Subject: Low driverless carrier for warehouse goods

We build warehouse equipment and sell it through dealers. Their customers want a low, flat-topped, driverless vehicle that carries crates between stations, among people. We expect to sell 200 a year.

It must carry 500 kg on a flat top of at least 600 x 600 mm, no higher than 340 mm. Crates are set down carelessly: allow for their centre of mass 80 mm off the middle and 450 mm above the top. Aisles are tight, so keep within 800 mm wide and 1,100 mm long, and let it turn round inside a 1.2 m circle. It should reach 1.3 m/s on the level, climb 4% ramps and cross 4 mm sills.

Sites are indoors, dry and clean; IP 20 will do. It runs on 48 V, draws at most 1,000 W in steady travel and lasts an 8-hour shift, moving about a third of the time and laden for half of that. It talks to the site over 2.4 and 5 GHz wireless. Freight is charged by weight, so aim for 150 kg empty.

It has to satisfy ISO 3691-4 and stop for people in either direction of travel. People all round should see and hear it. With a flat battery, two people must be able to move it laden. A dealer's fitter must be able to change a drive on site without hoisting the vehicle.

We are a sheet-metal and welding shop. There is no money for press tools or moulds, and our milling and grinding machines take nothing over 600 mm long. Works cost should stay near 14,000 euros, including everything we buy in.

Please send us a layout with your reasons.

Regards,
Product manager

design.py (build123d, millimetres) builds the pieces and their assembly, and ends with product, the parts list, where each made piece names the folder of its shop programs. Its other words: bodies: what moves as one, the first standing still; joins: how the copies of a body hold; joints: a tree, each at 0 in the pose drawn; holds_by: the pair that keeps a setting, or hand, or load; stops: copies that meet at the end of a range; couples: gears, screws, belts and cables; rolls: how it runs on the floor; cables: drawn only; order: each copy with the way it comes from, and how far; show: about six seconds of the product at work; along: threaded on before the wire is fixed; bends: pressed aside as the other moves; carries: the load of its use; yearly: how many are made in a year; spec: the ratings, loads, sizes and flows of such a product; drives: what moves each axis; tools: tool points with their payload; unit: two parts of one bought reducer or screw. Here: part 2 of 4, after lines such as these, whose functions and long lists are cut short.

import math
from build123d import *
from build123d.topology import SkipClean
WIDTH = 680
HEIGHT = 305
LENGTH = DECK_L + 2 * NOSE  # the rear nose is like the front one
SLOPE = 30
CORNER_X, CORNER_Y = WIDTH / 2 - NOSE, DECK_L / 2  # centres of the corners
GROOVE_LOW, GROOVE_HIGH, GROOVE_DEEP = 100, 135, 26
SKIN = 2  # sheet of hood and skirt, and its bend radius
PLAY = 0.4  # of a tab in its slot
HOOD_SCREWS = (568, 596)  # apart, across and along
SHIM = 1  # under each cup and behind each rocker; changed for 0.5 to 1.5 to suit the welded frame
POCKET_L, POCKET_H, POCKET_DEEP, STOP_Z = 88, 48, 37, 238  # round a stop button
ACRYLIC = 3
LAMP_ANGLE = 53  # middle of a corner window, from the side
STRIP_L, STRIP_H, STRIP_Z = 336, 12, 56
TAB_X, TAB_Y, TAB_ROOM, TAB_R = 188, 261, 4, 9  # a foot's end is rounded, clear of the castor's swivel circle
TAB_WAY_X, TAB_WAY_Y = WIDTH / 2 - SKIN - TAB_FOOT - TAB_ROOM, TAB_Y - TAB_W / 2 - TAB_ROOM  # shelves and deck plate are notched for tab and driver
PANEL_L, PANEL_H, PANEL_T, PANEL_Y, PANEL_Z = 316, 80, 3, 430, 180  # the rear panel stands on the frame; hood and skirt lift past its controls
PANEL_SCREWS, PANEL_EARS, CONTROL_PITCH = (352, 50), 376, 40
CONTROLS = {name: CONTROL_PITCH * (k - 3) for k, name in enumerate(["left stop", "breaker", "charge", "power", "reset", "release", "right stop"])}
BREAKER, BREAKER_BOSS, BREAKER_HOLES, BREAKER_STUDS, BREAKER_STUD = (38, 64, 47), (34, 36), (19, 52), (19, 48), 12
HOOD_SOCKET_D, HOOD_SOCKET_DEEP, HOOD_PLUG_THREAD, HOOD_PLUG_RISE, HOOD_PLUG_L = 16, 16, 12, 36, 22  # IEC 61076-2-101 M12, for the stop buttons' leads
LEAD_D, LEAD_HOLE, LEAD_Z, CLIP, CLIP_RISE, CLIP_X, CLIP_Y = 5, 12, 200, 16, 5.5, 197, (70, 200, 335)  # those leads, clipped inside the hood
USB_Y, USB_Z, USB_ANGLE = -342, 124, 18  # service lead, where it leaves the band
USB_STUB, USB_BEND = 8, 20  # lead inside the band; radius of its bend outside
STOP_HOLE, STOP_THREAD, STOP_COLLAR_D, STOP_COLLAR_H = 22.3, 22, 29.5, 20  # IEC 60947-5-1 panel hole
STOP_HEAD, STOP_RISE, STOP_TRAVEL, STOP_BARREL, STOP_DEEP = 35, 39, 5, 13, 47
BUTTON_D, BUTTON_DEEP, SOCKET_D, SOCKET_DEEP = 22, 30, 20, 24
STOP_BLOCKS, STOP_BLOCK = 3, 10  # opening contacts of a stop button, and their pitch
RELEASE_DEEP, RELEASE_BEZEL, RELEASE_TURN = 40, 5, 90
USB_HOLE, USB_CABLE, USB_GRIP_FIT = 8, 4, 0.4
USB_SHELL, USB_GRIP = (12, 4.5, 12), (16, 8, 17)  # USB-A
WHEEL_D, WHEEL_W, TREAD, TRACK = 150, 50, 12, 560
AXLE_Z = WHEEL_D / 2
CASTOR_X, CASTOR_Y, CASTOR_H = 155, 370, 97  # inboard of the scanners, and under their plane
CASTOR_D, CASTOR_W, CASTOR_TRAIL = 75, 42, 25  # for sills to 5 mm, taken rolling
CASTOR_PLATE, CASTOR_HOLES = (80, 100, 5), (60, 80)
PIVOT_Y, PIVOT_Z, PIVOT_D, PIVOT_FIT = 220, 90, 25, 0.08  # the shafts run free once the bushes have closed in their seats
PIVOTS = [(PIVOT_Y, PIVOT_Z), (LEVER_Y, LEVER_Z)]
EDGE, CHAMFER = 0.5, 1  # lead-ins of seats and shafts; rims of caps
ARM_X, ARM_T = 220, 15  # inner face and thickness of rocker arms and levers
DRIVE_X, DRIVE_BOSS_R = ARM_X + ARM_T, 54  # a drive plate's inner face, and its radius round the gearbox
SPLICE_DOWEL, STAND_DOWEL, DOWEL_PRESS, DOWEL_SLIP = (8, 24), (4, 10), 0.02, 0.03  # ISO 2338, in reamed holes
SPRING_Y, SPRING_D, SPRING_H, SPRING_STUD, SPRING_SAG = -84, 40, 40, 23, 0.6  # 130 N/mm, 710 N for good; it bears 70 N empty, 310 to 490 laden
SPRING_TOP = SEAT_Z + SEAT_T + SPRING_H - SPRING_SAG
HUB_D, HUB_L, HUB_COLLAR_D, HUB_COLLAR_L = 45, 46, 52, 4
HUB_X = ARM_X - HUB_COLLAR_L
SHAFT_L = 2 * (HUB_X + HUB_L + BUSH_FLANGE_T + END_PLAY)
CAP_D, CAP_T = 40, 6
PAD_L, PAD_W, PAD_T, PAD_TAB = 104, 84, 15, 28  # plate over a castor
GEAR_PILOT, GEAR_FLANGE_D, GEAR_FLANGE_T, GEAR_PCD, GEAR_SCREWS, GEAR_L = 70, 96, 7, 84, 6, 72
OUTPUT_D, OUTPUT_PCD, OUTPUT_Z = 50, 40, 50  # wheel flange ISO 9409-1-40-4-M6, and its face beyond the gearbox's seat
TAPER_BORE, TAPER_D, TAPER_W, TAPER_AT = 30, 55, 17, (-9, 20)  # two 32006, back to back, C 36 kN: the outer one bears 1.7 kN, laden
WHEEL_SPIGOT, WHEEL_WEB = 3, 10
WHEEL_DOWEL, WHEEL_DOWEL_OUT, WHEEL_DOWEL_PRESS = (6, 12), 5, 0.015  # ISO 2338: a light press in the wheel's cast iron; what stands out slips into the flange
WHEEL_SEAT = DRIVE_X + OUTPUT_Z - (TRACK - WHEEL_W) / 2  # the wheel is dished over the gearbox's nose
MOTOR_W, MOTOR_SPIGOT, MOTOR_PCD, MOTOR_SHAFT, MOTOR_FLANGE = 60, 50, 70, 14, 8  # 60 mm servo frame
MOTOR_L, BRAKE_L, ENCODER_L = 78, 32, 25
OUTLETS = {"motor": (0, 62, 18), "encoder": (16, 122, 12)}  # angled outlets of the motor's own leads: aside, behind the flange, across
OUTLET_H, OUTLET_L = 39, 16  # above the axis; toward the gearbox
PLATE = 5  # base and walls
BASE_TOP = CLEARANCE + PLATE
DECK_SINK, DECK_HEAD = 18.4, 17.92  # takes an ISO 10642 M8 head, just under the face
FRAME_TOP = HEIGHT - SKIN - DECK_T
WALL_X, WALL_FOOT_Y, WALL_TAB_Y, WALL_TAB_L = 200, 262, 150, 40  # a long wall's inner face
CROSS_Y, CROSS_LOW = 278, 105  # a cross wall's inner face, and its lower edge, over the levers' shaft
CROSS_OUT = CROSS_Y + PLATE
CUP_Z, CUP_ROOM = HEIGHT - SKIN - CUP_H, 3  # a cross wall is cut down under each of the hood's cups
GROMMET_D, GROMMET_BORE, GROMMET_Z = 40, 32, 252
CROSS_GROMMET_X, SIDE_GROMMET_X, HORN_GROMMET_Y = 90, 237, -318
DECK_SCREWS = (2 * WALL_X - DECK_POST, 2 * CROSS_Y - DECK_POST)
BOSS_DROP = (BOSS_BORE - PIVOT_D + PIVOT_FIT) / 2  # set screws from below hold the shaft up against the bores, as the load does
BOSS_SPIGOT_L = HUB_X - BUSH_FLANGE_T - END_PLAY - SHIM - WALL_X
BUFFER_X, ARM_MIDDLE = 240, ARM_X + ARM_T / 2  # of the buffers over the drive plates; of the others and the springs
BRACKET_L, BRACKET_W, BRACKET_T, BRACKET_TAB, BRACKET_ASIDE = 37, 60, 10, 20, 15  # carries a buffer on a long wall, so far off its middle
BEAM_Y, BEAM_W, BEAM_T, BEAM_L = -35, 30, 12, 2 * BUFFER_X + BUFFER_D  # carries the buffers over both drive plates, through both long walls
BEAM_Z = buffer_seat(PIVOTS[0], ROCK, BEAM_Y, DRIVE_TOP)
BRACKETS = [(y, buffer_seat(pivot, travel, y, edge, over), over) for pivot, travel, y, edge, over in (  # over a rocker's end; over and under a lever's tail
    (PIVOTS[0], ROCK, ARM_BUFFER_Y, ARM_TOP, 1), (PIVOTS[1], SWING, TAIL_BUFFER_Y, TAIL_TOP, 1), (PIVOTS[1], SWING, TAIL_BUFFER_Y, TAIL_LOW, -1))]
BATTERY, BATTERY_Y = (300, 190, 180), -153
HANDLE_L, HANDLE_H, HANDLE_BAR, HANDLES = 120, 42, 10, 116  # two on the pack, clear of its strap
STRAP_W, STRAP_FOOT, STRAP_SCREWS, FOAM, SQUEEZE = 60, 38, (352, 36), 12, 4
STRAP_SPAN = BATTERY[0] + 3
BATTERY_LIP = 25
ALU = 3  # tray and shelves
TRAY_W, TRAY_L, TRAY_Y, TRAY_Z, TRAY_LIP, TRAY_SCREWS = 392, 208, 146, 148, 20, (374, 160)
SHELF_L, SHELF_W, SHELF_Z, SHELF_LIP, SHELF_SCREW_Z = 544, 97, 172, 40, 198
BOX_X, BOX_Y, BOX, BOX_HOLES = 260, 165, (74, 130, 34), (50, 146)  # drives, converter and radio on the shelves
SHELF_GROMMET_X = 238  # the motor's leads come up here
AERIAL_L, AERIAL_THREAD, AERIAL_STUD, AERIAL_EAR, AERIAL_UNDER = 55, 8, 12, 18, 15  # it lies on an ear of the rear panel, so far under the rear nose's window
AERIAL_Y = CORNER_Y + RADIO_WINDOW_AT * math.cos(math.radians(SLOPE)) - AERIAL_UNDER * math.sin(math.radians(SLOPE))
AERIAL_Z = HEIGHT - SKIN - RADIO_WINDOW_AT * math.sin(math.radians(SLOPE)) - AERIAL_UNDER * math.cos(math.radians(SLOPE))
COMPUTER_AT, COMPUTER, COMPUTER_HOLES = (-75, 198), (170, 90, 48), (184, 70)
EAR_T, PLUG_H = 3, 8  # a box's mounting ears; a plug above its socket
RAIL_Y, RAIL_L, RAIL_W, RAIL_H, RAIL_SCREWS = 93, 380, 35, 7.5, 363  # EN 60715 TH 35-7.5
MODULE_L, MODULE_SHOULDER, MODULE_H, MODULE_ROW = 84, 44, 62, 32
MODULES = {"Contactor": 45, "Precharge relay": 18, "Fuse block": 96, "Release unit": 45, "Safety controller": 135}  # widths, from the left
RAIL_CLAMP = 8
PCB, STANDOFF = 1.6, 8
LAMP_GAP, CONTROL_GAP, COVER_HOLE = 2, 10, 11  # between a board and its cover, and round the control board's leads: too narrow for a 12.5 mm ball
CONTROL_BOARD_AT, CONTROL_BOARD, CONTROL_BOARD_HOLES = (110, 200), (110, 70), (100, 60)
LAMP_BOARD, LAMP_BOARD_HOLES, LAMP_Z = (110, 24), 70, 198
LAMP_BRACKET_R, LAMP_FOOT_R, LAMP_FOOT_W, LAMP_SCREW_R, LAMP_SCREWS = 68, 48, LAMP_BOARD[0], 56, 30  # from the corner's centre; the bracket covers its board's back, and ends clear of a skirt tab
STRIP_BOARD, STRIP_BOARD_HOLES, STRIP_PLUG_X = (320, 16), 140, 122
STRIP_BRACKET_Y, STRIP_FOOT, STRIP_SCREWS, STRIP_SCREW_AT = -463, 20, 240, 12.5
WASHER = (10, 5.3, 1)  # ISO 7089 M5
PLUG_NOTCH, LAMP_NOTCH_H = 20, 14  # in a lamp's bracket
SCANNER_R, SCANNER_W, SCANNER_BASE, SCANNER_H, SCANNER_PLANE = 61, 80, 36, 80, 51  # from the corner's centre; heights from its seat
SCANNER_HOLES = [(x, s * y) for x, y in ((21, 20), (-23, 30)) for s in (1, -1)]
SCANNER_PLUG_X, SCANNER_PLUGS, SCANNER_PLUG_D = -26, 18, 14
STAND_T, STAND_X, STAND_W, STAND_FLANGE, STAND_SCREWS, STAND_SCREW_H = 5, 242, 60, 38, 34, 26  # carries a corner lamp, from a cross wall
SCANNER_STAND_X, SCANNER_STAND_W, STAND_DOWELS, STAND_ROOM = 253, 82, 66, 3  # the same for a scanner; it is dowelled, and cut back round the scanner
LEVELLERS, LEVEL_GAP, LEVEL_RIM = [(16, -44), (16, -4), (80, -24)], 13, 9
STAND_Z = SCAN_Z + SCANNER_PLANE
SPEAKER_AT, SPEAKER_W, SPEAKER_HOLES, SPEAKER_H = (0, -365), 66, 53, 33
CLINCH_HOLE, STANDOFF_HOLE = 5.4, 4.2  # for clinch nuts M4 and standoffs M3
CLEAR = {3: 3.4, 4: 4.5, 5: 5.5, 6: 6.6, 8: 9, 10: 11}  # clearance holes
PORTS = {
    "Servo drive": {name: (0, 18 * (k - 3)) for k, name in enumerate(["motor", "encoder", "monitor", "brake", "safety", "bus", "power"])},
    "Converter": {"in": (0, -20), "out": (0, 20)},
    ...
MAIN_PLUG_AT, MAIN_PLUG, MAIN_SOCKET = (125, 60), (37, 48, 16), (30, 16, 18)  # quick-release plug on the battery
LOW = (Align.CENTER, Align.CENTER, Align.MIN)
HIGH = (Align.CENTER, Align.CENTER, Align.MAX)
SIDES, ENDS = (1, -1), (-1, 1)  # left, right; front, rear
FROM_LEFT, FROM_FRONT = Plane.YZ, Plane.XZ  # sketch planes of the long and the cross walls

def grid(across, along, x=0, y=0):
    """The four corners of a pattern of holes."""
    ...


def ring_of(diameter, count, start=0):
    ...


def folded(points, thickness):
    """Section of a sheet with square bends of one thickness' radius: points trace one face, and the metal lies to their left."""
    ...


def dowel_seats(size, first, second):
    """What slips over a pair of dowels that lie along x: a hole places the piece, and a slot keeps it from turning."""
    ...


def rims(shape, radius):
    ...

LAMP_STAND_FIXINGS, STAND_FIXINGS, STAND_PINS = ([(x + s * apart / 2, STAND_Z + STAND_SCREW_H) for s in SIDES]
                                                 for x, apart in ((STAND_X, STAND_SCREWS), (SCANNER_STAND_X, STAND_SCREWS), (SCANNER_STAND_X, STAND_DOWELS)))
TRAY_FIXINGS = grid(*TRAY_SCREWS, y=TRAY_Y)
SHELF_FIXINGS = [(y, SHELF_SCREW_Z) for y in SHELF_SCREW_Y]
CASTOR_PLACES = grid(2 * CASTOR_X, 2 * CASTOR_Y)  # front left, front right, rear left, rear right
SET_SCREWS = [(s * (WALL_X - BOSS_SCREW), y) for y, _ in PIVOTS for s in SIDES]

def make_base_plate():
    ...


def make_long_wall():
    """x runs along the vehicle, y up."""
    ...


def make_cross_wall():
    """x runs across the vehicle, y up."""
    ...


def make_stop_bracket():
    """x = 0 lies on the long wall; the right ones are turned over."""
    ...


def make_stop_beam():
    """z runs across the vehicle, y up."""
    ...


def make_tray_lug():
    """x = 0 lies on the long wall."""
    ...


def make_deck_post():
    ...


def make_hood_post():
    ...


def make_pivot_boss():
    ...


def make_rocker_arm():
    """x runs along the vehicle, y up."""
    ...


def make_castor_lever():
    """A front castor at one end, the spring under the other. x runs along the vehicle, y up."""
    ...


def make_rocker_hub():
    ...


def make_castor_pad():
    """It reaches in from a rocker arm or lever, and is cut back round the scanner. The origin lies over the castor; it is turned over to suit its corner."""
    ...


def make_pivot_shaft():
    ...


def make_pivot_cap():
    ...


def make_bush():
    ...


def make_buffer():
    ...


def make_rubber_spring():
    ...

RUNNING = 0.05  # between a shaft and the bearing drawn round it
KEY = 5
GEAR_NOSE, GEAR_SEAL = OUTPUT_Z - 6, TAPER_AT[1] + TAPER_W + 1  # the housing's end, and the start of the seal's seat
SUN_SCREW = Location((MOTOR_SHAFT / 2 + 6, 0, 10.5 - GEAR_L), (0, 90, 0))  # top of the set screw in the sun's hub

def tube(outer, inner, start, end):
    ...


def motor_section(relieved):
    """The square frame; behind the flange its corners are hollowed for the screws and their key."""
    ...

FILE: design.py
def outlet(lead):
    """An angled outlet on the motor's top; its lead leaves along the gearbox."""
    aside, behind_flange, diameter = OUTLETS[lead]
    with BuildPart() as elbow:
        with BuildSketch(Plane.ZX.offset(MOTOR_W / 2 - 1)):
            with Locations((-behind_flange, aside)):
                Circle(diameter / 2)
        extrude(amount=OUTLET_H - MOTOR_W / 2 + 8)
        with Locations((aside, OUTLET_H, -behind_flange)):
            Cylinder(diameter / 3, OUTLET_L, align=LOW)
    return elbow.part


def make_gearbox_housing():
    with BuildPart() as housing:
        Cylinder(GEAR_PILOT / 2 - 0.01, ARM_T + 2, align=LOW)
        chamfer(housing.edges().sort_by(Axis.Z)[-1], 1)
        Cylinder(GEAR_PILOT / 2 - 1.2, GEAR_NOSE, align=LOW)
        Cylinder(GEAR_FLANGE_D / 2, GEAR_FLANGE_T, align=HIGH)
        with PolarLocations(GEAR_PCD / 2, GEAR_SCREWS):
            Hole(CLEAR[5] / 2)
        Cylinder(64 / 2, 44, align=HIGH)  # ring gear
        extrude(Pos(0, 0, -GEAR_L) * motor_section(False), amount=GEAR_L - 44)
        with BuildSketch(Plane.XZ):  # seats for the motor, the input bearing, both stages, the output bearings and the seal
            Polygon((0, -GEAR_L), (MOTOR_SPIGOT / 2, -GEAR_L), (MOTOR_SPIGOT / 2, 4 - GEAR_L), (18.5, 4 - GEAR_L), (18.5, -44), (TAPER_D / 2, -44),
                    (TAPER_D / 2, GEAR_SEAL), (31, GEAR_SEAL), (31, OUTPUT_Z), (0, OUTPUT_Z), align=None)
        revolve(axis=Axis.Z, mode=Mode.SUBTRACT)
        add(tube(TAPER_D, TAPER_D - 7, TAPER_AT[0] + TAPER_W, TAPER_AT[1]))  # shoulder between the cups
        with Locations(*[(x, y, -GEAR_L) for x, y in ring_of(MOTOR_PCD, 4, 45)]):
            Hole(5 / 2, 12)
        with Locations(SUN_SCREW):  # way in for the sun's set screw
            Cylinder(4, MOTOR_W / 2, align=LOW, mode=Mode.SUBTRACT)
    return housing.part


def make_gearbox_output():
    """Wheel flange, journal and planet carrier."""
    inner, outer = TAPER_AT[0] - 0.1, TAPER_AT[1] + TAPER_W + 0.1
    with BuildPart() as output:
        with BuildSketch(Plane.XZ):
            Polygon((0, -14), (6.5, -14), (6.5, -40), (25, -40), (25, -12), (19.5, -12), (19.5, inner), (TAPER_BORE / 2, inner), (TAPER_BORE / 2, outer), (19.5, outer), (19.5, GEAR_SEAL),
                    (OUTPUT_D / 2 - 0.01, GEAR_SEAL), (OUTPUT_D / 2 - 0.01, OUTPUT_Z - 0.5), (OUTPUT_D / 2 - 0.5, OUTPUT_Z), (12.5, OUTPUT_Z), (12.5, OUTPUT_Z - 5), (0, OUTPUT_Z - 5), align=None)
        revolve(axis=Axis.Z)
        with Locations(*[(x, y, OUTPUT_Z) for x, y in ring_of(OUTPUT_PCD, 4, 45)]):
            Hole(6 / 2, 11.5)
        with Locations((0, OUTPUT_PCD / 2, OUTPUT_Z)):
            Hole((WHEEL_DOWEL[0] + DOWEL_SLIP) / 2, WHEEL_DOWEL_OUT + 1)
    return output.part


def make_gearbox_sun():
    with BuildPart() as sun:
        with Locations((0, 0, 5 - GEAR_L)):
            Cylinder(25 / 2, 26, align=LOW)
            Cylinder(12 / 2, 52, align=LOW)
        with Locations((0, 0, -GEAR_L)):
            Hole(MOTOR_SHAFT / 2, 30)
            with Locations((0, MOTOR_SHAFT / 2, 0)):
                Box(KEY, 4.6, 30, align=LOW, mode=Mode.SUBTRACT)
        with Locations(SUN_SCREW):
            Cylinder(5 / 2, MOTOR_SHAFT, align=HIGH, mode=Mode.SUBTRACT)
    return sun.part


def make_gearbox_bearings():
    with BuildPart() as bearings:
        for start in TAPER_AT:
            add(tube(TAPER_D, TAPER_BORE + RUNNING, start, start + TAPER_W))  # taper rollers 32006
        add(tube(37, 25 + RUNNING, -56, -49))  # 6805
    return bearings.part


def make_gearbox_seal():
    return tube(62, OUTPUT_D - 1.6, GEAR_SEAL + 0.5, GEAR_NOSE - 0.5)  # its lip presses on the flange


def make_motor_housing():
    with BuildPart() as housing:
        extrude(motor_section(False), amount=-MOTOR_FLANGE)
        with PolarLocations(MOTOR_PCD / 2, 4, start_angle=45):
            Hole(CLEAR[5] / 2)
        extrude(motor_section(True), amount=-MOTOR_L)
        Cylinder(MOTOR_SPIGOT / 2 - 0.01, 3, align=LOW)
        with BuildSketch(Plane.XZ):  # seats for the bearings and the stator
            Polygon((0, 3), (0, -MOTOR_L), (17.5, -MOTOR_L), (17.5, 12 - MOTOR_L), (27, 12 - MOTOR_L), (27, -13), (17.5, -13), (17.5, -1), (9, -1), (9, 3), align=None)
        revolve(axis=Axis.Z, mode=Mode.SUBTRACT)
        add(outlet("motor"))  # power and brake
    return housing.part


def make_motor_stator():
    return tube(54, 31, 16 - MOTOR_L, -17)


def make_motor_rotor():
    with BuildPart() as rotor:
        Cylinder(MOTOR_SHAFT / 2, 30, align=LOW)
        chamfer(rotor.edges().sort_by(Axis.Z)[-1], 0.5)
        with Locations((0, MOTOR_SHAFT / 2 - 0.5, 7)):
            Box(KEY, KEY, 20, align=LOW)
        Cylinder(15 / 2, MOTOR_L + BRAKE_L + 12, align=HIGH)
        with Locations((0, 0, -12.1)):
            Cylinder(19 / 2, MOTOR_L - 23.2, align=HIGH)
        with Locations((0, 0, -20)):
            Cylinder(30 / 2, MOTOR_L - 39, align=HIGH)  # magnets
    return rotor.part


def make_motor_bearings():
    with BuildPart() as bearings:
        add(tube(35, 15 + RUNNING, -12, -1))  # 6202
        add(tube(35, 15 + RUNNING, -MOTOR_L, 11 - MOTOR_L))
    return bearings.part


def make_motor_brake():
    with BuildPart() as brake:
        extrude(Pos(0, 0, -MOTOR_L) * motor_section(True), amount=-BRAKE_L)
        with Locations((0, 0, -MOTOR_L)):
            Hole(16 / 2)
        add(tube(52, 30, 4 - MOTOR_L - BRAKE_L, -MOTOR_L - 14), mode=Mode.SUBTRACT)  # room of coil and springs
    return brake.part


def make_motor_encoder():
    start = MOTOR_L + BRAKE_L
    with BuildPart() as encoder:
        extrude(Pos(0, 0, -start) * motor_section(True), amount=-ENCODER_L)
        with Locations((0, 0, -start)):
            Hole(44 / 2, ENCODER_L - 3)
        add(tube(44, 16, -start - 12, -start - 4))  # read head round the shaft's end
        add(outlet("encoder"))
    return encoder.part


def make_wheel_centre():
    rim, dish, web = WHEEL_D / 2 - TREAD, WHEEL_SEAT - WHEEL_SPIGOT, WHEEL_SEAT + WHEEL_WEB
    with BuildPart() as centre:
        with BuildSketch(Plane.XZ):
            Polygon((12.5, WHEEL_SEAT), (OUTPUT_D / 2, WHEEL_SEAT), (OUTPUT_D / 2, dish + EDGE), (OUTPUT_D / 2 + EDGE, dish), (rim - 16, dish), (rim - 11, dish - 5), (rim - 8, 0),
                    (rim, 0), (rim, WHEEL_W), (rim - 8, WHEEL_W), (rim - 9, web + 5), (rim - 14, web), (12.5, web), align=None)
        revolve(axis=Axis.Z)
        with PolarLocations(OUTPUT_PCD / 2, 4, start_angle=45):
            Hole(CLEAR[6] / 2)
        with Locations((0, OUTPUT_PCD / 2, WHEEL_SEAT)):
            Hole((WHEEL_DOWEL[0] - WHEEL_DOWEL_PRESS) / 2, WHEEL_DOWEL[1] - WHEEL_DOWEL_OUT)
    return centre.part


def make_wheel_tread():
    with BuildPart() as tread:
        add(tube(WHEEL_D, WHEEL_D - 2 * TREAD, 0, WHEEL_W))
        fillet(rims(tread, WHEEL_D / 2), 4)
    return tread.part


# ================================================================ castors, bought
CASTOR_AXLE = Location((0, CASTOR_TRAIL, CASTOR_D / 2 - CASTOR_H), (0, 90, 0))
CASTOR_CROWN, CASTOR_CHEEK, CASTOR_RACE = -13, 5, 4


def make_castor_plate():
    with BuildPart() as plate:
        with BuildSketch():
            RectangleRounded(*CASTOR_PLATE[:2], 8)
            with Locations(*grid(*CASTOR_HOLES)):
                Circle(CLEAR[8] / 2, mode=Mode.SUBTRACT)
        extrude(amount=-CASTOR_PLATE[2])
        Cylinder(34, -CASTOR_CROWN - CASTOR_RACE - 0.1, align=HIGH)  # upper race
        Cylinder(8, 20, align=HIGH)  # king pin and its head
        with Locations((0, 0, CASTOR_CROWN - CASTOR_CHEEK - 0.1)):
            Cylinder(13, 3, align=HIGH)
    return plate.part


def make_castor_fork():
    inside, axle = CASTOR_W + 4, CASTOR_AXLE.position.Z
    with BuildPart() as fork:
        with BuildSketch(FROM_LEFT):
            Polygon((-26, CASTOR_CROWN), (-26, CASTOR_CROWN - 10), (CASTOR_TRAIL - 9, axle - 8), (CASTOR_TRAIL + 12, axle), (CASTOR_TRAIL, CASTOR_CROWN), align=None)
            with Locations((CASTOR_TRAIL, axle)):
                Circle(12.5)
        extrude(amount=inside / 2 + CASTOR_CHEEK, both=True)
        with Locations((0, 0, CASTOR_CROWN - CASTOR_CHEEK)):
            Box(inside, 2 * CASTOR_H, CASTOR_H, align=HIGH, mode=Mode.SUBTRACT)
        with Locations((0, 0, CASTOR_CROWN)):
            Cylinder(35, CASTOR_RACE, align=LOW)  # lower race
        Hole(8.05, 25)
        with Locations(CASTOR_AXLE):
            Cylinder(6, inside + 2 * CASTOR_CHEEK)
        for side in SIDES:  # the axle's head and nut
            with BuildSketch(FROM_LEFT.offset(side * (inside / 2 + CASTOR_CHEEK))):
                with Locations((CASTOR_TRAIL, axle)):
                    RegularPolygon(9, 6, major_radius=False)
            extrude(amount=side * 5)
    return fork.part


def make_castor_wheel():
    with BuildPart() as wheel:
        with Locations(CASTOR_AXLE):
            Cylinder(CASTOR_D / 2, CASTOR_W)
        fillet(wheel.edges().filter_by(GeomType.CIRCLE), 4)
        with Locations(CASTOR_AXLE):
            Cylinder(12, CASTOR_W + 3.7)
            Cylinder(6.05, 2 * CASTOR_W, mode=Mode.SUBTRACT)
    return wheel.part


# ================================================================ carriers of the electrics
BOX_FIXINGS = [p for e in (-1, 1) for p in grid(*BOX_HOLES, BOX_X - WALL_X - PLATE, e * BOX_Y)]
TRAY_NUTS = [*grid(*COMPUTER_HOLES, *COMPUTER_AT), *((s * RAIL_SCREWS / 2, RAIL_Y) for s in SIDES)]
TRAY_STANDOFFS = grid(*CONTROL_BOARD_HOLES, *CONTROL_BOARD_AT)
STRAP_H = BATTERY[2] + FOAM - SQUEEZE
PANEL_HAT = PANEL_Y - CROSS_OUT - PANEL_T


def make_shelf():
    """x = 0 lies on the long wall, into which it leads the drives' heat."""
    with BuildPart() as shelf:
        with BuildSketch(FROM_FRONT):
            add(folded([(0, SHELF_LIP), (0, 0), (SHELF_W, 0)], ALU))
        extrude(amount=SHELF_L / 2, both=True)
        with BuildSketch():  # the skirt's tabs pass here
            with GridLocations(0, SHELF_L, 1, 2):
                with Locations((SHELF_W, 0)):
                    Rectangle(2 * (WALL_X + PLATE + SHELF_W - TAB_WAY_X), SHELF_L - 2 * TAB_WAY_Y)
        extrude(amount=ALU, mode=Mode.SUBTRACT)
        fillet(shelf.edges().filter_by(Axis.Z).filter_by(lambda e: e.center().X > SHELF_W / 2), TAB_ROOM)
        with Locations(*BOX_FIXINGS):
            Hole(CLINCH_HOLE / 2)
        with Locations((SHELF_GROMMET_X - WALL_X - PLATE, 0)):
            Hole(GROMMET_D / 2)
        with BuildSketch(FROM_LEFT):
            with Locations(*[(y, z - SHELF_Z) for y, z in SHELF_FIXINGS]):
                Circle(CLEAR[5] / 2)
        extrude(amount=ALU, mode=Mode.SUBTRACT)
    return shelf.part


def make_tray():
    """It lies on four lugs, and lifts out with all that it carries."""
    with BuildPart() as tray:
        with BuildSketch(FROM_LEFT):
            add(folded([(TRAY_L / 2, ALU - TRAY_LIP), (TRAY_L / 2, ALU), (-TRAY_L / 2, ALU), (-TRAY_L / 2, ALU - TRAY_LIP)], ALU))
        extrude(amount=TRAY_W / 2, both=True)
        for diameter, places in ((CLINCH_HOLE, TRAY_NUTS), (STANDOFF_HOLE, TRAY_STANDOFFS), (CLEAR[5], TRAY_FIXINGS)):
            with Locations(*[(x, y - TRAY_Y) for x, y in places]):
                Hole(diameter / 2)
    return tray.part


def make_battery_tray():
    half = BATTERY[1] / 2 + 2 * SKIN
    with BuildPart() as tray:
        with BuildSketch(FROM_LEFT):
            add(folded([(-half, BATTERY_LIP), (-half, 0), (half, 0), (half, BATTERY_LIP)], SKIN))
        extrude(amount=STRAP_SPAN / 2 + STRAP_FOOT, both=True)
        with Locations(*grid(*STRAP_SCREWS)):
            Hole(CLEAR[6] / 2)
    return tray.part


def hat(span, high, length, width, thickness):
    """A top-hat strap, span by high inside."""
    with BuildPart() as strap:
        with BuildSketch(FROM_FRONT):
            add(folded([(-length / 2, 0), (-span / 2, 0), (-span / 2, high), (span / 2, high), (span / 2, 0), (length / 2, 0)], thickness))
        extrude(amount=width / 2, both=True)
    return strap.part


def make_battery_strap():
    with BuildPart() as strap:
        add(hat(STRAP_SPAN, STRAP_H, STRAP_SPAN + 2 * STRAP_FOOT, STRAP_W, SKIN))
        with Locations(*grid(*STRAP_SCREWS)):
            Hole(CLEAR[6] / 2)
    return strap.part


def make_battery_pad():
    with BuildPart() as pad:
        with BuildSketch():
            RectangleRounded(BATTERY[0] - 40, STRAP_W - 10, 5)
        extrude(amount=-FOAM)
    return pad.part


def make_rear_panel():
    """A top hat on the rear cross wall, with the controls on its crown and an ear for the aerial on its right leg."""
    holes = {"left stop": HOOD_SOCKET_D, "right stop": HOOD_SOCKET_D, "charge": SOCKET_D, "power": BUTTON_D, "reset": BUTTON_D, "release": BUTTON_D}
    with BuildPart() as panel:
        add(hat(PANEL_L, PANEL_HAT, PANEL_EARS, PANEL_H, PANEL_T))
        with BuildSketch():
            with Locations(*grid(*PANEL_SCREWS)):
                Circle(CLEAR[5] / 2)
            for name, diameter in holes.items():
                with Locations((CONTROLS[name], 0)):
                    Circle((diameter + PLAY) / 2)
            with Locations((CONTROLS["breaker"], 0)):
                RectangleRounded(*(side + 2 * PLAY for side in BREAKER_BOSS), 1)
                with Locations(*grid(*BREAKER_HOLES)):
                    Circle(CLEAR[3] / 2)
        extrude(amount=PANEL_Y, mode=Mode.SUBTRACT)
        with BuildSketch(FROM_LEFT.offset(PANEL_L / 2)):
            with Locations((AERIAL_Z - PANEL_Z, AERIAL_Y - CROSS_OUT)):
                Rectangle(AERIAL_Z - PANEL_Z, AERIAL_EAR, align=(Align.MAX, Align.CENTER))
                Circle(AERIAL_EAR / 2)
                Circle((AERIAL_THREAD + PLAY) / 2, mode=Mode.SUBTRACT)
        extrude(amount=PANEL_T)
    return panel.part


def scanner_outline():
    """Round toward +x, where it looks."""
    with BuildSketch() as outline:
        Rectangle(SCANNER_W / 2, SCANNER_W, align=(Align.MAX, Align.CENTER))
        fillet(outline.vertices().group_by(Axis.X)[0], 15)
        Circle(SCANNER_W / 2)
    return outline.sketch


LAMP_FIXINGS = [(LAMP_SCREW_R, s * LAMP_SCREWS / 2) for s in SIDES]
LAMP_RISE = LAMP_Z - STAND_Z - STAND_T
LEVEL_Z = STAND_Z - LEVEL_GAP - STAND_T  # underside of a scanner's stand
STAND_AIM = Rot(0, 0, LAMP_ANGLE)  # of the rear left stand, about the corner's centre
STAND_THREADS = [tuple((STAND_AIM * Pos(x, y)).position)[:2] for x, y in LAMP_FIXINGS]


def corner_stand(x, width, end, height, fixings):
    """An angle that reaches from a cross wall into the rear left corner, above the scan plane. The origin is the corner's centre, at that height."""
    wall = CROSS_OUT - CORNER_Y
    with BuildPart() as stand:
        with BuildSketch(FROM_LEFT.offset(x - CORNER_X)):
            add(folded([(wall, STAND_Z + STAND_FLANGE - height), (wall, 0), (end, 0)], STAND_T))
        extrude(amount=width / 2, both=True)
        with BuildSketch(FROM_FRONT):
            with Locations(*[(across - CORNER_X, z - height) for across, z in fixings]):
                Circle(CLEAR[5] / 2)
        extrude(amount=-wall, mode=Mode.SUBTRACT)
    return stand.part


def make_scanner_stand():
    with BuildPart() as stand:
        add(corner_stand(SCANNER_STAND_X, SCANNER_STAND_W, LEVELLERS[1][1] + LEVEL_RIM, LEVEL_Z, STAND_FIXINGS))
        with BuildSketch():
            with Locations(STAND_AIM * Pos(SCANNER_R, 0)):
                add(scanner_outline())
            offset(amount=STAND_ROOM)
        extrude(amount=STAND_T, mode=Mode.SUBTRACT)
        with Locations(*LEVELLERS):
            Hole(5 / 2)
        with BuildSketch(FROM_FRONT):
            add(dowel_seats(STAND_DOWEL[0], *((x - CORNER_X, z - LEVEL_Z) for x, z in STAND_PINS)))
        extrude(amount=CORNER_Y - CROSS_OUT, mode=Mode.SUBTRACT)
    return stand.part

def make_levelling_plate():
    """The scanner hangs under it, and is changed without upsetting it; the front one also carries a corner lamp."""
    inner, outer = (SCANNER_STAND_X - CORNER_X + e * SCANNER_STAND_W / 2 for e in ENDS)
    start, centre = LEVELLERS[0][1] - LEVEL_RIM, (STAND_AIM * Pos(SCANNER_R, 0)).position
    with BuildPart() as plate:
        with BuildSketch() as outline:
            Polygon((inner, start), (outer, start), (outer, 0), (centre.X + SCANNER_W / 2 - STAND_ROOM, centre.Y), (inner, centre.Y), align=None)
            fillet(outline.vertices(), 5)
            with Locations(STAND_AIM * Pos(SCANNER_R, 0)):
                add(scanner_outline())
                with Locations(*SCANNER_HOLES):
                    Circle(CLEAR[5] / 2, mode=Mode.SUBTRACT)
                with Locations((SCANNER_PLUG_X, 0)):
                    SlotCenterToCenter(SCANNER_PLUGS, SCANNER_PLUG_D + 2, rotation=90, mode=Mode.SUBTRACT)
            with Locations(*LEVELLERS):
                Circle(CLEAR[5] / 2, mode=Mode.SUBTRACT)
            with Locations(*STAND_THREADS):
                Circle(4 / 2, mode=Mode.SUBTRACT)
        extrude(amount=STAND_T)
    return plate.part


def make_lamp_stand():
    """For the front left corner, which has no scanner."""
    with BuildPart() as stand:
        add(corner_stand(STAND_X, STAND_W, SCANNER_W / 2, STAND_Z, LAMP_STAND_FIXINGS))
        with BuildSketch():
            with Locations(STAND_AIM * Pos(SCANNER_R, 0)):
                add(scanner_outline())
        extrude(amount=STAND_T)
        with Locations(*STAND_THREADS):
            Hole(4 / 2)
        mirror(about=Plane.XZ, mode=Mode.REPLACE)
    return stand.part


def make_lamp_bracket():
    """The origin is the corner's centre, on the stand."""
    face = LAMP_BRACKET_R + SKIN
    with BuildPart() as bracket:
        with BuildSketch(FROM_FRONT):
            add(folded([(LAMP_FOOT_R, 0), (face, 0), (face, LAMP_RISE + LAMP_BOARD[1] / 2)], SKIN))
        extrude(amount=LAMP_FOOT_W / 2, both=True)
        with Locations(*LAMP_FIXINGS):
            Hole(CLEAR[4] / 2)
        with BuildSketch(FROM_LEFT.offset(LAMP_BRACKET_R)):
            with Locations((0, LAMP_RISE)):
                RectangleRounded(PLUG_NOTCH, LAMP_NOTCH_H, 3)
                with GridLocations(LAMP_BOARD_HOLES, 0, 2, 1):
                    Circle(STANDOFF_HOLE / 2)
        extrude(amount=SKIN, mode=Mode.SUBTRACT)
    return bracket.part


def make_strip_bracket():
    rise = STRIP_Z - BASE_TOP
    with BuildPart() as bracket:
        with BuildSketch(FROM_LEFT):
            add(folded([(0, rise + 16), (0, 0), (STRIP_FOOT, 0)], SKIN))
        extrude(amount=STRIP_BOARD[0] / 2, both=True)  # it covers the board's back
        with Locations(*[(s * STRIP_SCREWS / 2, STRIP_SCREW_AT) for s in SIDES]):
            Hole(CLEAR[5] / 2)
        with BuildSketch(FROM_FRONT):
            with Locations((0, rise)):
                with GridLocations(STRIP_BOARD_HOLES, 0, 3, 1):
                    Circle(STANDOFF_HOLE / 2)
                with Locations((STRIP_PLUG_X, 0)):
                    RectangleRounded(PLUG_NOTCH, PLUG_NOTCH, 3)
        extrude(amount=-SKIN, mode=Mode.SUBTRACT)
    return bracket.part


# ================================================================ circuit boards
LAMP_BOARD_FIXINGS = [(s * LAMP_BOARD_HOLES / 2, 0) for s in SIDES]
STRIP_BOARD_FIXINGS = [(k * STRIP_BOARD_HOLES, 0) for k in (-1, 0, 1)]
BOARD_HOLE, BOARD_R = 3.2, 2


def board(size, holes, thickness=PCB):
    with BuildPart() as pcb:
        with BuildSketch():
            RectangleRounded(*size, BOARD_R)
            with Locations(*holes):
                Circle(BOARD_HOLE / 2, mode=Mode.SUBTRACT)
        extrude(amount=thickness)
    return pcb.part


def make_control_board():
    return board(CONTROL_BOARD, grid(*CONTROL_BOARD_HOLES))


def make_lamp_board():
    return board(LAMP_BOARD, LAMP_BOARD_FIXINGS)


def make_strip_board():
    return board(STRIP_BOARD, STRIP_BOARD_FIXINGS)


def make_lamp_cover():
    """Lower than its board, to clear the heads of the scanner's screws."""
    return board((LAMP_BOARD[0], LAMP_BOARD[1] - 4), LAMP_BOARD_FIXINGS, ACRYLIC)


def make_control_cover():
    """The leads plug in through its holes."""
    with BuildPart() as cover:
        add(board(CONTROL_BOARD, grid(*CONTROL_BOARD_HOLES), ACRYLIC))
        with Locations(*PORTS["Control board"].values()):
            Hole(COVER_HOLE / 2)
    return cover.part


def make_lamp_spacer():
    return tube(6, BOARD_HOLE, 0, LAMP_GAP)


def make_control_spacer():
    return tube(6, BOARD_HOLE, 0, CONTROL_GAP)


# ================================================================ bought electrics
def plugs(unit, height, diameter):
    """The keyed plugs that stand on a unit's top."""
    with BuildPart() as sockets:
        with Locations(*[(x, y, height) for x, y in PORTS[unit].values()]):
            Cylinder(diameter / 2, PLUG_H, align=LOW)
            with Locations((0, diameter / 2)):
                Box(2, 2, PLUG_H / 2, align=LOW)
    return sockets.part


def cased(unit, size, holes, fins):
    """A box on two ears, with cooling grooves along its top."""
    with BuildPart() as box:
        with BuildSketch():
            RectangleRounded(max(size[0], holes[0] + 12), max(size[1], holes[1] + 12), 4)
            with Locations(*grid(*holes)):
                Circle(CLEAR[4] / 2, mode=Mode.SUBTRACT)
        extrude(amount=EAR_T)
        with BuildSketch():
            RectangleRounded(*size[:2], 4)
        extrude(amount=size[2])
        for offset in fins:
            with Locations(*[(s * offset, 0, size[2]) if size[0] < size[1] else Location((0, s * offset, size[2]), (0, 0, 90)) for s in SIDES]):
                Box(3, max(size), 6, align=HIGH, mode=Mode.SUBTRACT)
        add(plugs(unit, size[2], 14))
    return box.part


def make_servo_drive():
    return cased("Servo drive", BOX, BOX_HOLES, (15, 22, 29))


def make_converter():
    return cased("Converter", BOX, BOX_HOLES, (18, 28))


def make_radio():
    return cased("Radio", BOX, BOX_HOLES, ())


def make_computer():
    return cased("Computer", COMPUTER, COMPUTER_HOLES, (16, 23, 30, 37))


def make_rail():
    with BuildPart() as rail:
        with BuildSketch(FROM_LEFT):
            add(folded([(-RAIL_W / 2, RAIL_H - 1), (-13.5, RAIL_H - 1), (-13.5, 0), (13.5, 0), (13.5, RAIL_H - 1), (RAIL_W / 2, RAIL_H - 1)], 1))
        extrude(amount=RAIL_L / 2, both=True)
        with GridLocations(RAIL_SCREWS, 0, 2, 1):
            Hole(CLEAR[4] / 2)
    return rail.part


def on_rail(width, length, height):
    """A block whose foot hooks under both lips of the rail; z = 0 is the rail's top."""
    with BuildPart() as block:
        with BuildSketch(FROM_LEFT):
            with Locations((0, -3)):
                Rectangle(length, height + 3, align=(Align.CENTER, Align.MIN))
            Rectangle(RAIL_W, 1, align=(Align.CENTER, Align.MAX), mode=Mode.SUBTRACT)
            Rectangle(RAIL_W - 3, 3, align=(Align.CENTER, Align.MAX), mode=Mode.SUBTRACT)
        extrude(amount=width / 2, both=True)
    return block.part


def module(unit, count, handle, terminal=10):
    """Rail-mounted switchgear: terminals on both shoulders, and a row of levers, fuses or lamps on the raised middle."""
    width = MODULES[unit]
    with BuildPart() as case:
        add(on_rail(width, MODULE_L, MODULE_SHOULDER))
        Box(width, 45, MODULE_H, align=LOW)
        with Locations((0, 0, MODULE_H)):
            with GridLocations(width / count, 0, count, 1):
                Box(*handle, align=LOW)
        add(plugs(unit, MODULE_SHOULDER, terminal))
    return case.part


def make_breaker():
    """It is screwed behind the rear panel, whose face is z = 0; the lever has an eye for a padlock."""
    with BuildPart() as breaker:
        with Locations((0, 0, -PANEL_T)):
            Box(*BREAKER, align=HIGH)
            with Locations(*grid(*BREAKER_HOLES)):
                Hole(3 / 2, 7)
        with BuildSketch(Plane.XY.offset(-PANEL_T)):
            RectangleRounded(*BREAKER_BOSS, 1)
        extrude(amount=PANEL_T + 2)
        with Locations(*[(x, y, -PANEL_T - BREAKER[2]) for x, y in grid(*BREAKER_STUDS)]):
            Cylinder(5, BREAKER_STUD, align=HIGH)  # terminals, under their boots
        with Locations(Location((0, 3, 0), (-25, 0, 0))):
            Box(26, 6, 18, align=LOW)
            with Locations(Location((0, 0, 11), (90, 0, 0))):
                Cylinder(3, 6, mode=Mode.SUBTRACT)
    return breaker.part


def make_contactor():
    return module("Contactor", 1, (20, 12, 2))


def make_precharge_relay():
    return module("Precharge relay", 1, (6, 6, 1), terminal=7)


def make_fuse_block():
    return module("Fuse block", 10, (5, 19, 6))


def make_release_unit():
    return module("Release unit", 3, (5, 5, 1), terminal=8)


def make_safety_controller():
    return module("Safety controller", 6, (18, 30, 1))


def make_rail_clamp():
    with BuildPart() as clamp:
        add(on_rail(RAIL_CLAMP, 46, 28))
        Box(RAIL_CLAMP, 20, RAIL_H - 1.2, align=HIGH)  # its foot butts on the rail's screw
    return clamp.part


def make_battery():
    with BuildPart() as battery:
        with BuildSketch():
            RectangleRounded(*BATTERY[:2], 6)
        extrude(amount=BATTERY[2])
        for side in SIDES:  # lifting handles
            with BuildSketch(FROM_FRONT.offset(side * HANDLES / 2)):
                with Locations((0, BATTERY[2])):
                    RectangleRounded(HANDLE_L, 2 * HANDLE_H, 2 * HANDLE_BAR)
                    RectangleRounded(HANDLE_L - 2 * HANDLE_BAR, 2 * (HANDLE_H - HANDLE_BAR), HANDLE_BAR, mode=Mode.SUBTRACT)
            extrude(amount=HANDLE_BAR, both=True)
        add(plugs("Battery", BATTERY[2], 16))
        with Locations((*MAIN_PLUG_AT, BATTERY[2])):
            Box(*MAIN_SOCKET, align=HIGH, mode=Mode.SUBTRACT)
    return battery.part


def make_main_plug():
    with BuildPart() as plug:
        Box(*MAIN_PLUG, align=LOW)
        fillet(plug.edges().filter_by(Axis.Y).group_by(Axis.Z)[-1], 3)
        Box(MAIN_SOCKET[0], MAIN_SOCKET[1] + 0.04, MAIN_SOCKET[2], align=HIGH)  # its sprung contacts grip
    return plug.part


def make_scanner_body():
    """z = 0 is its seat, through which its two plugs stand."""
    with BuildPart() as body:
        extrude(scanner_outline(), amount=SCANNER_BASE)
        with Locations(*SCANNER_HOLES):
            Hole(5 / 2, 9)
        with Locations(*[(SCANNER_PLUG_X, s * SCANNER_PLUGS / 2) for s in SIDES]):
            Cylinder(SCANNER_PLUG_D / 2, STAND_T + PLUG_H, align=HIGH)
    return body.part


def make_scanner_optics():
    with BuildPart() as optics:
        with Locations((0, 0, SCANNER_BASE)):
            Cone(28, 34, SCANNER_H - SCANNER_BASE - 8, align=LOW)
        with Locations((0, 0, SCANNER_H)):
            Cylinder(35, 8, align=HIGH)
    return optics.part


def make_speaker():
    with BuildPart() as speaker:
        with BuildSketch():
            RectangleRounded(SPEAKER_W, SPEAKER_W, 6)
            with Locations(*grid(SPEAKER_HOLES, SPEAKER_HOLES)):
                Circle(CLEAR[3] / 2, mode=Mode.SUBTRACT)
        extrude(amount=EAR_T)
        Cone(31, 22, 19, align=LOW)
        Cylinder(22, SPEAKER_H, align=LOW)
        Cone(28, 9, 14, align=LOW, mode=Mode.SUBTRACT)
    return speaker.part


def make_aerial():
    """A stub whose threaded stud passes through the rear panel's ear, at z = 0."""
    with BuildPart() as aerial:
        Cylinder(6, AERIAL_L, align=LOW)
        fillet(aerial.edges().sort_by(Axis.Z)[-1], 3)
        Cylinder(AERIAL_THREAD / 2, AERIAL_STUD, align=HIGH)
    return aerial.part


def grommet(hole, bore, wall, lip):
    with BuildPart() as ring:
        add(tube(hole + 2 * lip, bore, 0, 2))
        add(tube(hole + 2 * lip, bore, -wall - 2, -wall))
        fillet(rims(ring, hole / 2 + lip), 0.8)
        add(tube(hole, bore, -wall, 0))
    return ring.part


def make_grommet():
    return grommet(GROMMET_D, GROMMET_BORE, PLATE, 4)


def make_shelf_grommet():
    return grommet(GROMMET_D, GROMMET_BORE, ALU, 4)


def make_lead_grommet():
    return grommet(LEAD_HOLE, 8, SKIN, 1.5)


def make_lead_clip():
    with BuildPart() as clip:
        Box(CLIP, CLIP, 2, align=LOW)
        with BuildSketch(FROM_LEFT):
            with Locations((0, CLIP_RISE)):
                Circle(CLIP_RISE - 1)
                Circle(LEAD_D / 2 + 0.1, mode=Mode.SUBTRACT)
                Rectangle(LEAD_D - 2, CLIP_RISE, align=(Align.CENTER, Align.MIN), mode=Mode.SUBTRACT)
        extrude(amount=CLIP / 4, both=True)
    return clip.part


# ================================================================ buttons and plugs, bought
def make_stop_body():
    with BuildPart() as body:
        Cylinder(STOP_COLLAR_D / 2, STOP_COLLAR_H, align=LOW)
        fillet(body.edges().sort_by(Axis.Z)[-1], 1.2)
        Cylinder(STOP_THREAD / 2, STOP_BARREL, align=HIGH)
        with Locations((0, 0, STOP_COLLAR_H)):
            Hole(9.1, 2 * STOP_TRAVEL + 2)
    return body.part


def make_stop_head():
    with BuildPart() as head:
        with Locations((0, 0, STOP_RISE)):
            Cylinder(STOP_HEAD / 2, 6, align=HIGH)
            fillet(head.edges().filter_by(GeomType.CIRCLE), 2)
            Cylinder(STOP_COLLAR_D / 2, STOP_RISE - STOP_COLLAR_H - STOP_TRAVEL, align=HIGH)
            Cylinder(9, STOP_RISE - STOP_COLLAR_H + STOP_TRAVEL, align=HIGH)
    return head.part


def make_stop_nut():
    with BuildPart() as nut:
        with BuildSketch(Plane.XY.offset(-SKIN)):
            Circle(29 / 2)
            Circle(STOP_THREAD / 2, mode=Mode.SUBTRACT)
            with PolarLocations(29 / 2, 12):
                Circle(1.4, mode=Mode.SUBTRACT)
        extrude(amount=-6)
    return nut.part


def make_stop_contacts():
    with BuildPart() as contacts:
        with Locations((0, 0, -STOP_BARREL)):
            Box(STOP_COLLAR_D, STOP_COLLAR_D, 6, align=HIGH)
            with GridLocations(0, STOP_BLOCK, 1, STOP_BLOCKS):
                Box(38, STOP_BLOCK - 0.3, STOP_DEEP - STOP_BARREL, align=HIGH)
    return contacts.part


def make_push_button():
    with BuildPart() as button:
        Cylinder(BUTTON_D / 2 + 1.5, 2.2, align=LOW)
        chamfer(button.edges().sort_by(Axis.Z)[-1], 0.8)
        Cylinder(17 / 2, 2.6, align=LOW)
        Cylinder(BUTTON_D / 2, 16, align=HIGH)
        Cylinder(BUTTON_D / 2 - 1, BUTTON_DEEP, align=HIGH)
    return button.part


def make_charge_socket():
    with BuildPart() as socket:
        Cylinder(SOCKET_D / 2 + 2, 2.5, align=LOW)
        Cylinder(SOCKET_D / 2, SOCKET_DEEP, align=HIGH)
        with Locations((0, 0, 2.5)):
            Hole(17 / 2, 8)
            with GridLocations(11, 0, 2, 1):
                Hole(2.5 / 2, 18)
            with GridLocations(0, 11, 1, 2):  # pilot contacts, which the charger's plug bridges
                Hole(1.5 / 2, 18)
    return socket.part


def make_release_switch():
    with BuildPart() as switch:
        Cylinder(BUTTON_D / 2 + 3, RELEASE_BEZEL, align=LOW)
        chamfer(switch.edges().sort_by(Axis.Z)[-1], 0.8)
        Cylinder(BUTTON_D / 2, 16, align=HIGH)
        Cylinder(BUTTON_D / 2 - 1, RELEASE_DEEP, align=HIGH)
        with Locations((0, 0, RELEASE_BEZEL)):
            Hole(7.05, 12)
    return switch.part


def make_release_knob():
    with BuildPart() as knob:
        with Locations((0, 0, RELEASE_BEZEL + 0.1)):
            Cylinder(7, 12, align=HIGH)
            Cylinder(BUTTON_D / 2, 3, align=LOW)
        with BuildSketch(Plane.XY.offset(RELEASE_BEZEL + 3)):
            SlotOverall(BUTTON_D - 1, 6, rotation=90)
        extrude(amount=11)
    return knob.part


def make_hood_socket():
    with BuildPart() as socket:
        Cylinder(HOOD_SOCKET_D / 2 + 2, 2, align=LOW)
        Cylinder(HOOD_PLUG_THREAD / 2, 11, align=LOW)
        chamfer(socket.edges().sort_by(Axis.Z)[-1], EDGE)
        Cylinder(HOOD_SOCKET_D / 2, HOOD_SOCKET_DEEP, align=HIGH)
    return socket.part


def make_hood_plug():
    """An angled plug; its lead leaves toward +x."""
    with BuildPart() as plug:
        with Locations((0, 0, 2)):
            Cylinder(7.5, HOOD_PLUG_RISE + 5, align=LOW)
        fillet(plug.edges().sort_by(Axis.Z)[-1], 2)
        with BuildSketch(FROM_LEFT):
            with Locations((0, HOOD_PLUG_RISE)):
                Circle(4.5)
        extrude(amount=HOOD_PLUG_L)
        Cylinder(HOOD_PLUG_THREAD / 2, 13, align=LOW, mode=Mode.SUBTRACT)
    return plug.part


def make_panel_nut(thread):
    with BuildPart() as nut:
        with BuildSketch(Plane.XY.offset(-PANEL_T)):
            RegularPolygon(thread / 2 + 1.5, 6, major_radius=False)
            Circle(thread / 2, mode=Mode.SUBTRACT)
        extrude(amount=-3)
    return nut.part


def make_usb_grommet():  # it is tight in its hole and on the lead
    return grommet(USB_HOLE + USB_GRIP_FIT, USB_CABLE - USB_GRIP_FIT, ACRYLIC, 1)


def usb_lead():
    """The lead's line: it leaves the band's face along x, then bends toward the rear."""
    with BuildLine() as lead:
        straight = Line((-USB_STUB, 0), (6, 0))
        JernArc(straight @ 1, straight % 1, USB_BEND, USB_ANGLE)
    return lead.wire()


def usb_plane(along):
    lead = usb_lead()
    return Plane(lead @ 1, x_dir=Vector(0, 0, 1).cross(lead % 1), z_dir=lead % 1).offset(along)


def make_usb_grip():
    with BuildPart() as grip:
        with BuildSketch(FROM_LEFT.offset(-USB_STUB)):
            Circle(USB_CABLE / 2)
        sweep(path=usb_lead())
        with BuildSketch(usb_plane(0)):
            RectangleRounded(6, 5, 2)
        with BuildSketch(usb_plane(7)):
            RectangleRounded(*USB_GRIP[:2], 2)
        loft()
        with BuildSketch(usb_plane(7)):
            RectangleRounded(*USB_GRIP[:2], 2)
        extrude(amount=USB_GRIP[2])
    return grip.part


def make_usb_shell():
    wide, high, long = USB_SHELL
    face = usb_plane(7 + USB_GRIP[2])
    with BuildPart() as shell:
        with BuildSketch(face):
            RectangleRounded(wide, high, 0.5)
        extrude(amount=long)
        with Locations(face.offset(long).location):
            with Locations((0, 1, 0)):
                Box(wide - 0.6, 1.9, 9, align=HIGH, mode=Mode.SUBTRACT)
            with Locations(*[(s * 2.8, high / 2, -6.2) for s in SIDES]):  # latch windows
                Box(2.3, 2, 2.3, mode=Mode.SUBTRACT)
    return shell.part


# ================================================================ standard fasteners
CAP_HEADS = {3: (5.5, 2.5), 4: (7, 3), 5: (8.5, 4), 6: (10, 5), 8: (13, 6), 10: (16, 8)}  # ISO 4762: head, key
BUTTON_HEADS = {4: (7.6, 2.2, 2.5), 5: (9.5, 2.75, 3)}  # ISO 7380: head, height, key
NUT_FLATS, NUT_H = 8, 4.7


def hexagon_socket(key, top, depth):
    with BuildPart() as socket:
        with BuildSketch(Plane.XY.offset(top)):
            RegularPolygon(key / 2, 6, major_radius=False)
        extrude(amount=-depth)
    return socket.part


def make_cap_screw(size, length):
    head, key = CAP_HEADS[size]
    with BuildPart() as screw:
        Cylinder(head / 2, size, align=LOW)
        chamfer(screw.edges().sort_by(Axis.Z)[-1], 0.09 * size)
        Cylinder(size / 2, length, align=HIGH)
        chamfer(screw.edges().sort_by(Axis.Z)[0], min(0.12 * size, 0.6))
        add(hexagon_socket(key, size, 0.55 * size), mode=Mode.SUBTRACT)
    return screw.part


def make_button_screw(size, length):
    head, high, key = BUTTON_HEADS[size]
    with BuildPart() as screw:
        with BuildSketch(Plane.XZ):
            with BuildLine():
                Polyline((0.4 * size, high), (0, high), (0, -length), (0.38 * size, -length), (size / 2, 0.12 * size - length), (size / 2, 0), (head / 2, 0), (head / 2, 0.15 * high))
                RadiusArc((head / 2, 0.15 * high), (0.4 * size, high), -size)
            make_face()
        revolve(axis=Axis.Z)
        add(hexagon_socket(key, high, 0.6 * high), mode=Mode.SUBTRACT)
    return screw.part


def make_deck_screw():  # ISO 10642 M8 x 25
    with BuildPart() as screw:
        Cone(4, DECK_HEAD / 2, DECK_HEAD / 2 - 4, align=HIGH)
        Cylinder(4, 25, align=HIGH)
        add(hexagon_socket(5, 0, 3.5), mode=Mode.SUBTRACT)
    return screw.part


def make_set_screw(size, length):  # ISO 4026
    with BuildPart() as screw:
        Cylinder(size / 2, length, align=HIGH)
        chamfer(screw.edges().sort_by(Axis.Z)[0], 0.6)
        add(hexagon_socket(size / 2, 0, 0.47 * size), mode=Mode.SUBTRACT)
    return screw.part


def make_dowel(size, length):  # ISO 2338
    with BuildPart() as dowel:
        Cylinder(size / 2, length, align=LOW)
        chamfer(dowel.edges().filter_by(GeomType.CIRCLE), size / 10)
    return dowel.part


def make_nut():  # ISO 4032 M5
    with BuildPart() as nut:
        with BuildSketch():
            RegularPolygon(NUT_FLATS / 2, 6, major_radius=False)
            Circle(5 / 2, mode=Mode.SUBTRACT)
        extrude(amount=NUT_H)
    return nut.part


def make_clinch_nut():  # M4
    with BuildPart() as nut:
        add(tube(7.9, 4, 0, 2))
        add(tube(CLINCH_HOLE, 4, -0.9, 0))
    return nut.part


def make_washer():
    return tube(WASHER[0], WASHER[1], 0, WASHER[2])


def make_hood_shim():  # DIN 988
    return tube(16, 10.1, 0, SHIM)


def make_pivot_shim():  # DIN 988
    return tube(35, PIVOT_D + 0.1, 0, SHIM)


def make_standoff():
    return tube(STANDOFF_HOLE, 3, 0, STANDOFF)


# ================================================================ places
def outward(side, x, y, z):
    """A frame on the left or the right, with z pointing out and y up."""
    return Plane((side * x, y, z), x_dir=(0, side, 0), z_dir=(side, 0, 0)).location


def endward(end, x, y, z):
    """A frame at the front (-1) or the rear (1), with z pointing out and y up."""
    return Plane((x, end * y, z), x_dir=(-end, 0, 0), z_dir=(0, end, 0)).location


def upright(side, x, thickness):
    """A plate along the vehicle with its inner face at x."""
    return FROM_LEFT.offset(x if side > 0 else -x - thickness).location


def turned(side, x, y, z):
    """Drawn for the left, turned half round for the right."""
    return Location((side * x, y, z), (0, 0, 90 - 90 * side))


def corner(side, end, z):
    """A frame at a corner's centre, with x pointing where its lamp or scanner looks."""
    return Location((side * CORNER_X, end * CORNER_Y, z), (0, 0, end * (90 - side * (90 - LAMP_ANGLE))))


def at(points, z, place=Location()):
    return [place * Pos(x, y, z) for x, y in points]


def under(points, z, place=Location()):
    return [p * Rot(180, 0, 0) for p in at(points, z, place)]


WALL_OUT = WALL_X + PLATE
BATTERY_Z = BASE_TOP + SKIN
TRAY_TOP, SHELF_TOP = TRAY_Z + ALU, SHELF_Z + ALU
PIVOT_ENDS = [(s, y, z) for y, z in PIVOTS for s in SIDES]  # both rockers', then both levers'
GEARBOXES = [outward(s, DRIVE_X, 0, AXLE_Z) for s in SIDES]
MOTORS = [p * Pos(0, 0, -GEAR_L) for p in GEARBOXES]
WHEELS = [outward(s, (TRACK - WHEEL_W) / 2, 0, AXLE_Z) for s in SIDES]
CASTORS = at(CASTOR_PLACES, CASTOR_H)
SHELVES = [turned(s, WALL_OUT, 0, SHELF_Z) for s in SIDES]
SCANNERS = [corner(e, e, STAND_Z) * Pos(SCANNER_R, 0) * Rot(180, 0, 0) for e in ENDS]  # front right, rear left
SCANNER_CORNERS = [turned(e, CORNER_X, e * CORNER_Y, 0) for e in ENDS]
STAND_SCREW_PLACES = [*((e, e * x, z) for e in ENDS for x, z in STAND_FIXINGS), *((-1, x, z) for x, z in LAMP_STAND_FIXINGS)]
NOSES = [Rot(0, 0, turn) * Location((0, -CORNER_Y, HEIGHT - SKIN), (SLOPE, 0, 0)) for turn in (0, 180)]
LAMP_SEATS = [corner(s, -1, STAND_Z + STAND_T) for s in SIDES]
STOPS = [outward(s, WIDTH / 2 - POCKET_DEEP, 0, STOP_Z) for s in SIDES]
LAMPS = [p * outward(1, LAMP_BRACKET_R + STANDOFF, 0, LAMP_RISE) for p in LAMP_SEATS]
STRIP_LAMP = endward(-1, 0, -STRIP_BRACKET_Y - SKIN + STANDOFF, STRIP_Z)
PANEL_SEAT = endward(1, 0, CROSS_OUT, PANEL_Z)
ON_PANEL = {name: endward(1, 0, PANEL_Y, PANEL_Z) * Pos(x, 0) for name, x in CONTROLS.items()}
HOOD_PLUGS = [ON_PANEL[name] * Rot(0, 0, -90) for name in ("left stop", "right stop")]
CLIPS = [*(outward(-s, SKIN - WIDTH / 2, y, LEAD_Z) for s in SIDES for y in CLIP_Y), *(endward(-1, s * CLIP_X, SKIN - LENGTH / 2, LEAD_Z) for s in SIDES)]
USB = Pos(WIDTH / 2 - GROOVE_DEEP, USB_Y, USB_Z)
AERIAL = outward(1, -PANEL_L / 2, AERIAL_Y, AERIAL_Z)
END_GROMMETS = [endward(e, s * x, CROSS_OUT, GROMMET_Z) for e, x in ((-1, SIDE_GROMMET_X), (1, CROSS_GROMMET_X), (1, SIDE_GROMMET_X)) for s in SIDES]
RAIL_END = sum(MODULES.values()) / 2
UNITS = {  # seat of each unit that takes cables from above, and the height of its plugs' tops
    "Servo drive-1": (Vector(BOX_X, BOX_Y, SHELF_TOP), BOX[2] + PLUG_H),
    "Servo drive-2": (Vector(-BOX_X, BOX_Y, SHELF_TOP), BOX[2] + PLUG_H),
    "Converter": (Vector(BOX_X, -BOX_Y, SHELF_TOP), BOX[2] + PLUG_H),
    "Radio": (Vector(-BOX_X, -BOX_Y, SHELF_TOP), BOX[2] + PLUG_H),
    "Computer": (Vector(*COMPUTER_AT, TRAY_TOP), COMPUTER[2] + PLUG_H),
    "Control board": (Vector(*CONTROL_BOARD_AT, TRAY_Z + STANDOFF), PCB),
    "Battery": (Vector(0, BATTERY_Y, BATTERY_Z), BATTERY[2] + PLUG_H),
    **{name: (Vector(RAIL_END - sum(list(MODULES.values())[:k]) - width / 2, RAIL_Y, TRAY_TOP + RAIL_H), MODULE_SHOULDER + PLUG_H) for k, (name, width) in enumerate(MODULES.items())},
}


def seat(unit):
    return Pos(UNITS[unit][0])


def copies(piece, places):
    return [place * piece for place in places]


if __name__ == "__main__":
    m5x8, m4x6, m3x8, m10x20 = make_cap_screw(5, 8), make_button_screw(4, 6), make_cap_screw(3, 8), make_cap_screw(10, 20)
    shelf_nuts = [p for shelf in SHELVES for p in under(BOX_FIXINGS, 0, shelf)]
    assembly = Compound(children=[
        Pos(0, 0, BASE_TOP) * make_base_plate(),  # Base plate-1
        *copies(make_cross_wall(), [endward(e, 0, CROSS_Y, 0) for e in ENDS]),  # Cross wall
        *copies(make_long_wall(), [upright(s, WALL_X, PLATE) for s in SIDES]),  # Long wall
        *copies(make_deck_post(), at(grid(*DECK_SCREWS), FRAME_TOP)),  # Deck post
        *copies(make_hood_post(), at(grid(*HOOD_SCREWS), CUP_Z - SHIM)),  # Hood post
        *copies(make_pivot_boss(), [outward(-s, -WALL_X, y, z - BOSS_DROP) * Rot(0, 0, 180) for s, y, z in PIVOT_ENDS]),  # Pivot boss
        *copies(make_stop_bracket(), [Location((s * WALL_OUT, y - BRACKET_ASIDE, z + over * BRACKET_T / 2), (0, 90 - 90 * s, 0)) for y, z, over in BRACKETS for s in SIDES]),  # Stop bracket
        outward(1, 0, BEAM_Y, BEAM_Z + BEAM_T / 2) * make_stop_beam(),  # Stop beam-1
        *copies(make_tray_lug(), [turned(-s, -WALL_X, y, TRAY_Z) for (_, y), s in zip(TRAY_FIXINGS, 2 * SIDES)]),  # Tray lug
        *copies(make_buffer(), [*under([(s * BUFFER_X, BEAM_Y) for s in SIDES], BEAM_Z), *(Location((s * ARM_MIDDLE, y, z), (90 + 90 * over, 0, 0)) for y, z, over in BRACKETS for s in SIDES)]),  # Buffer
        *copies(make_pivot_shaft(), [outward(1, 0, y, z) for y, z in PIVOTS]),  # Pivot shaft
        *copies(make_set_screw(6, 10), [Location((x, y, z - (PIVOT_D - PIVOT_FIT) / 2 - 10), (180, 0, 0)) for (x, y), (_, _, z) in zip(SET_SCREWS, PIVOT_ENDS)]),  # Set screw
        *copies(make_pivot_shim(), [outward(s, WALL_X + BOSS_SPIGOT_L, y, z) for s, y, z in PIVOT_ENDS]),  # Pivot shim
        *copies(make_pivot_cap(), [outward(s, SHAFT_L / 2, y, z) for s, y, z in PIVOT_ENDS]),  # Pivot cap
        *copies(m10x20, [outward(s, SHAFT_L / 2 + CAP_T, y, z) for s, y, z in PIVOT_ENDS]),  # Pivot screw
        *copies(make_rocker_arm(), [upright(s, ARM_X, ARM_T) for s in SIDES]),  # Rocker arm
        *copies(make_castor_lever(), [upright(s, ARM_X, ARM_T) for s in SIDES]),  # Castor lever
        *copies(make_rocker_hub(), [outward(s, HUB_X, y, z) for s, y, z in PIVOT_ENDS]),  # Rocker hub
        *copies(make_castor_pad(), [Location((s * CASTOR_X, e * CASTOR_Y, CASTOR_H + PAD_T / 2), (90 - 90 * e, 90 - 90 * s, 0)) for e in ENDS[::-1] for s in SIDES]),  # Castor pad
        *copies(make_bush(), [outward(s, HUB_X, y, z) * p for s, y, z in PIVOT_ENDS for p in (Rot(180, 0, 0), Pos(0, 0, HUB_L))]),  # Bush
        *copies(make_rubber_spring(), under([(s * ARM_MIDDLE, SPRING_Y) for s in SIDES], SPRING_TOP)),  # Rubber spring
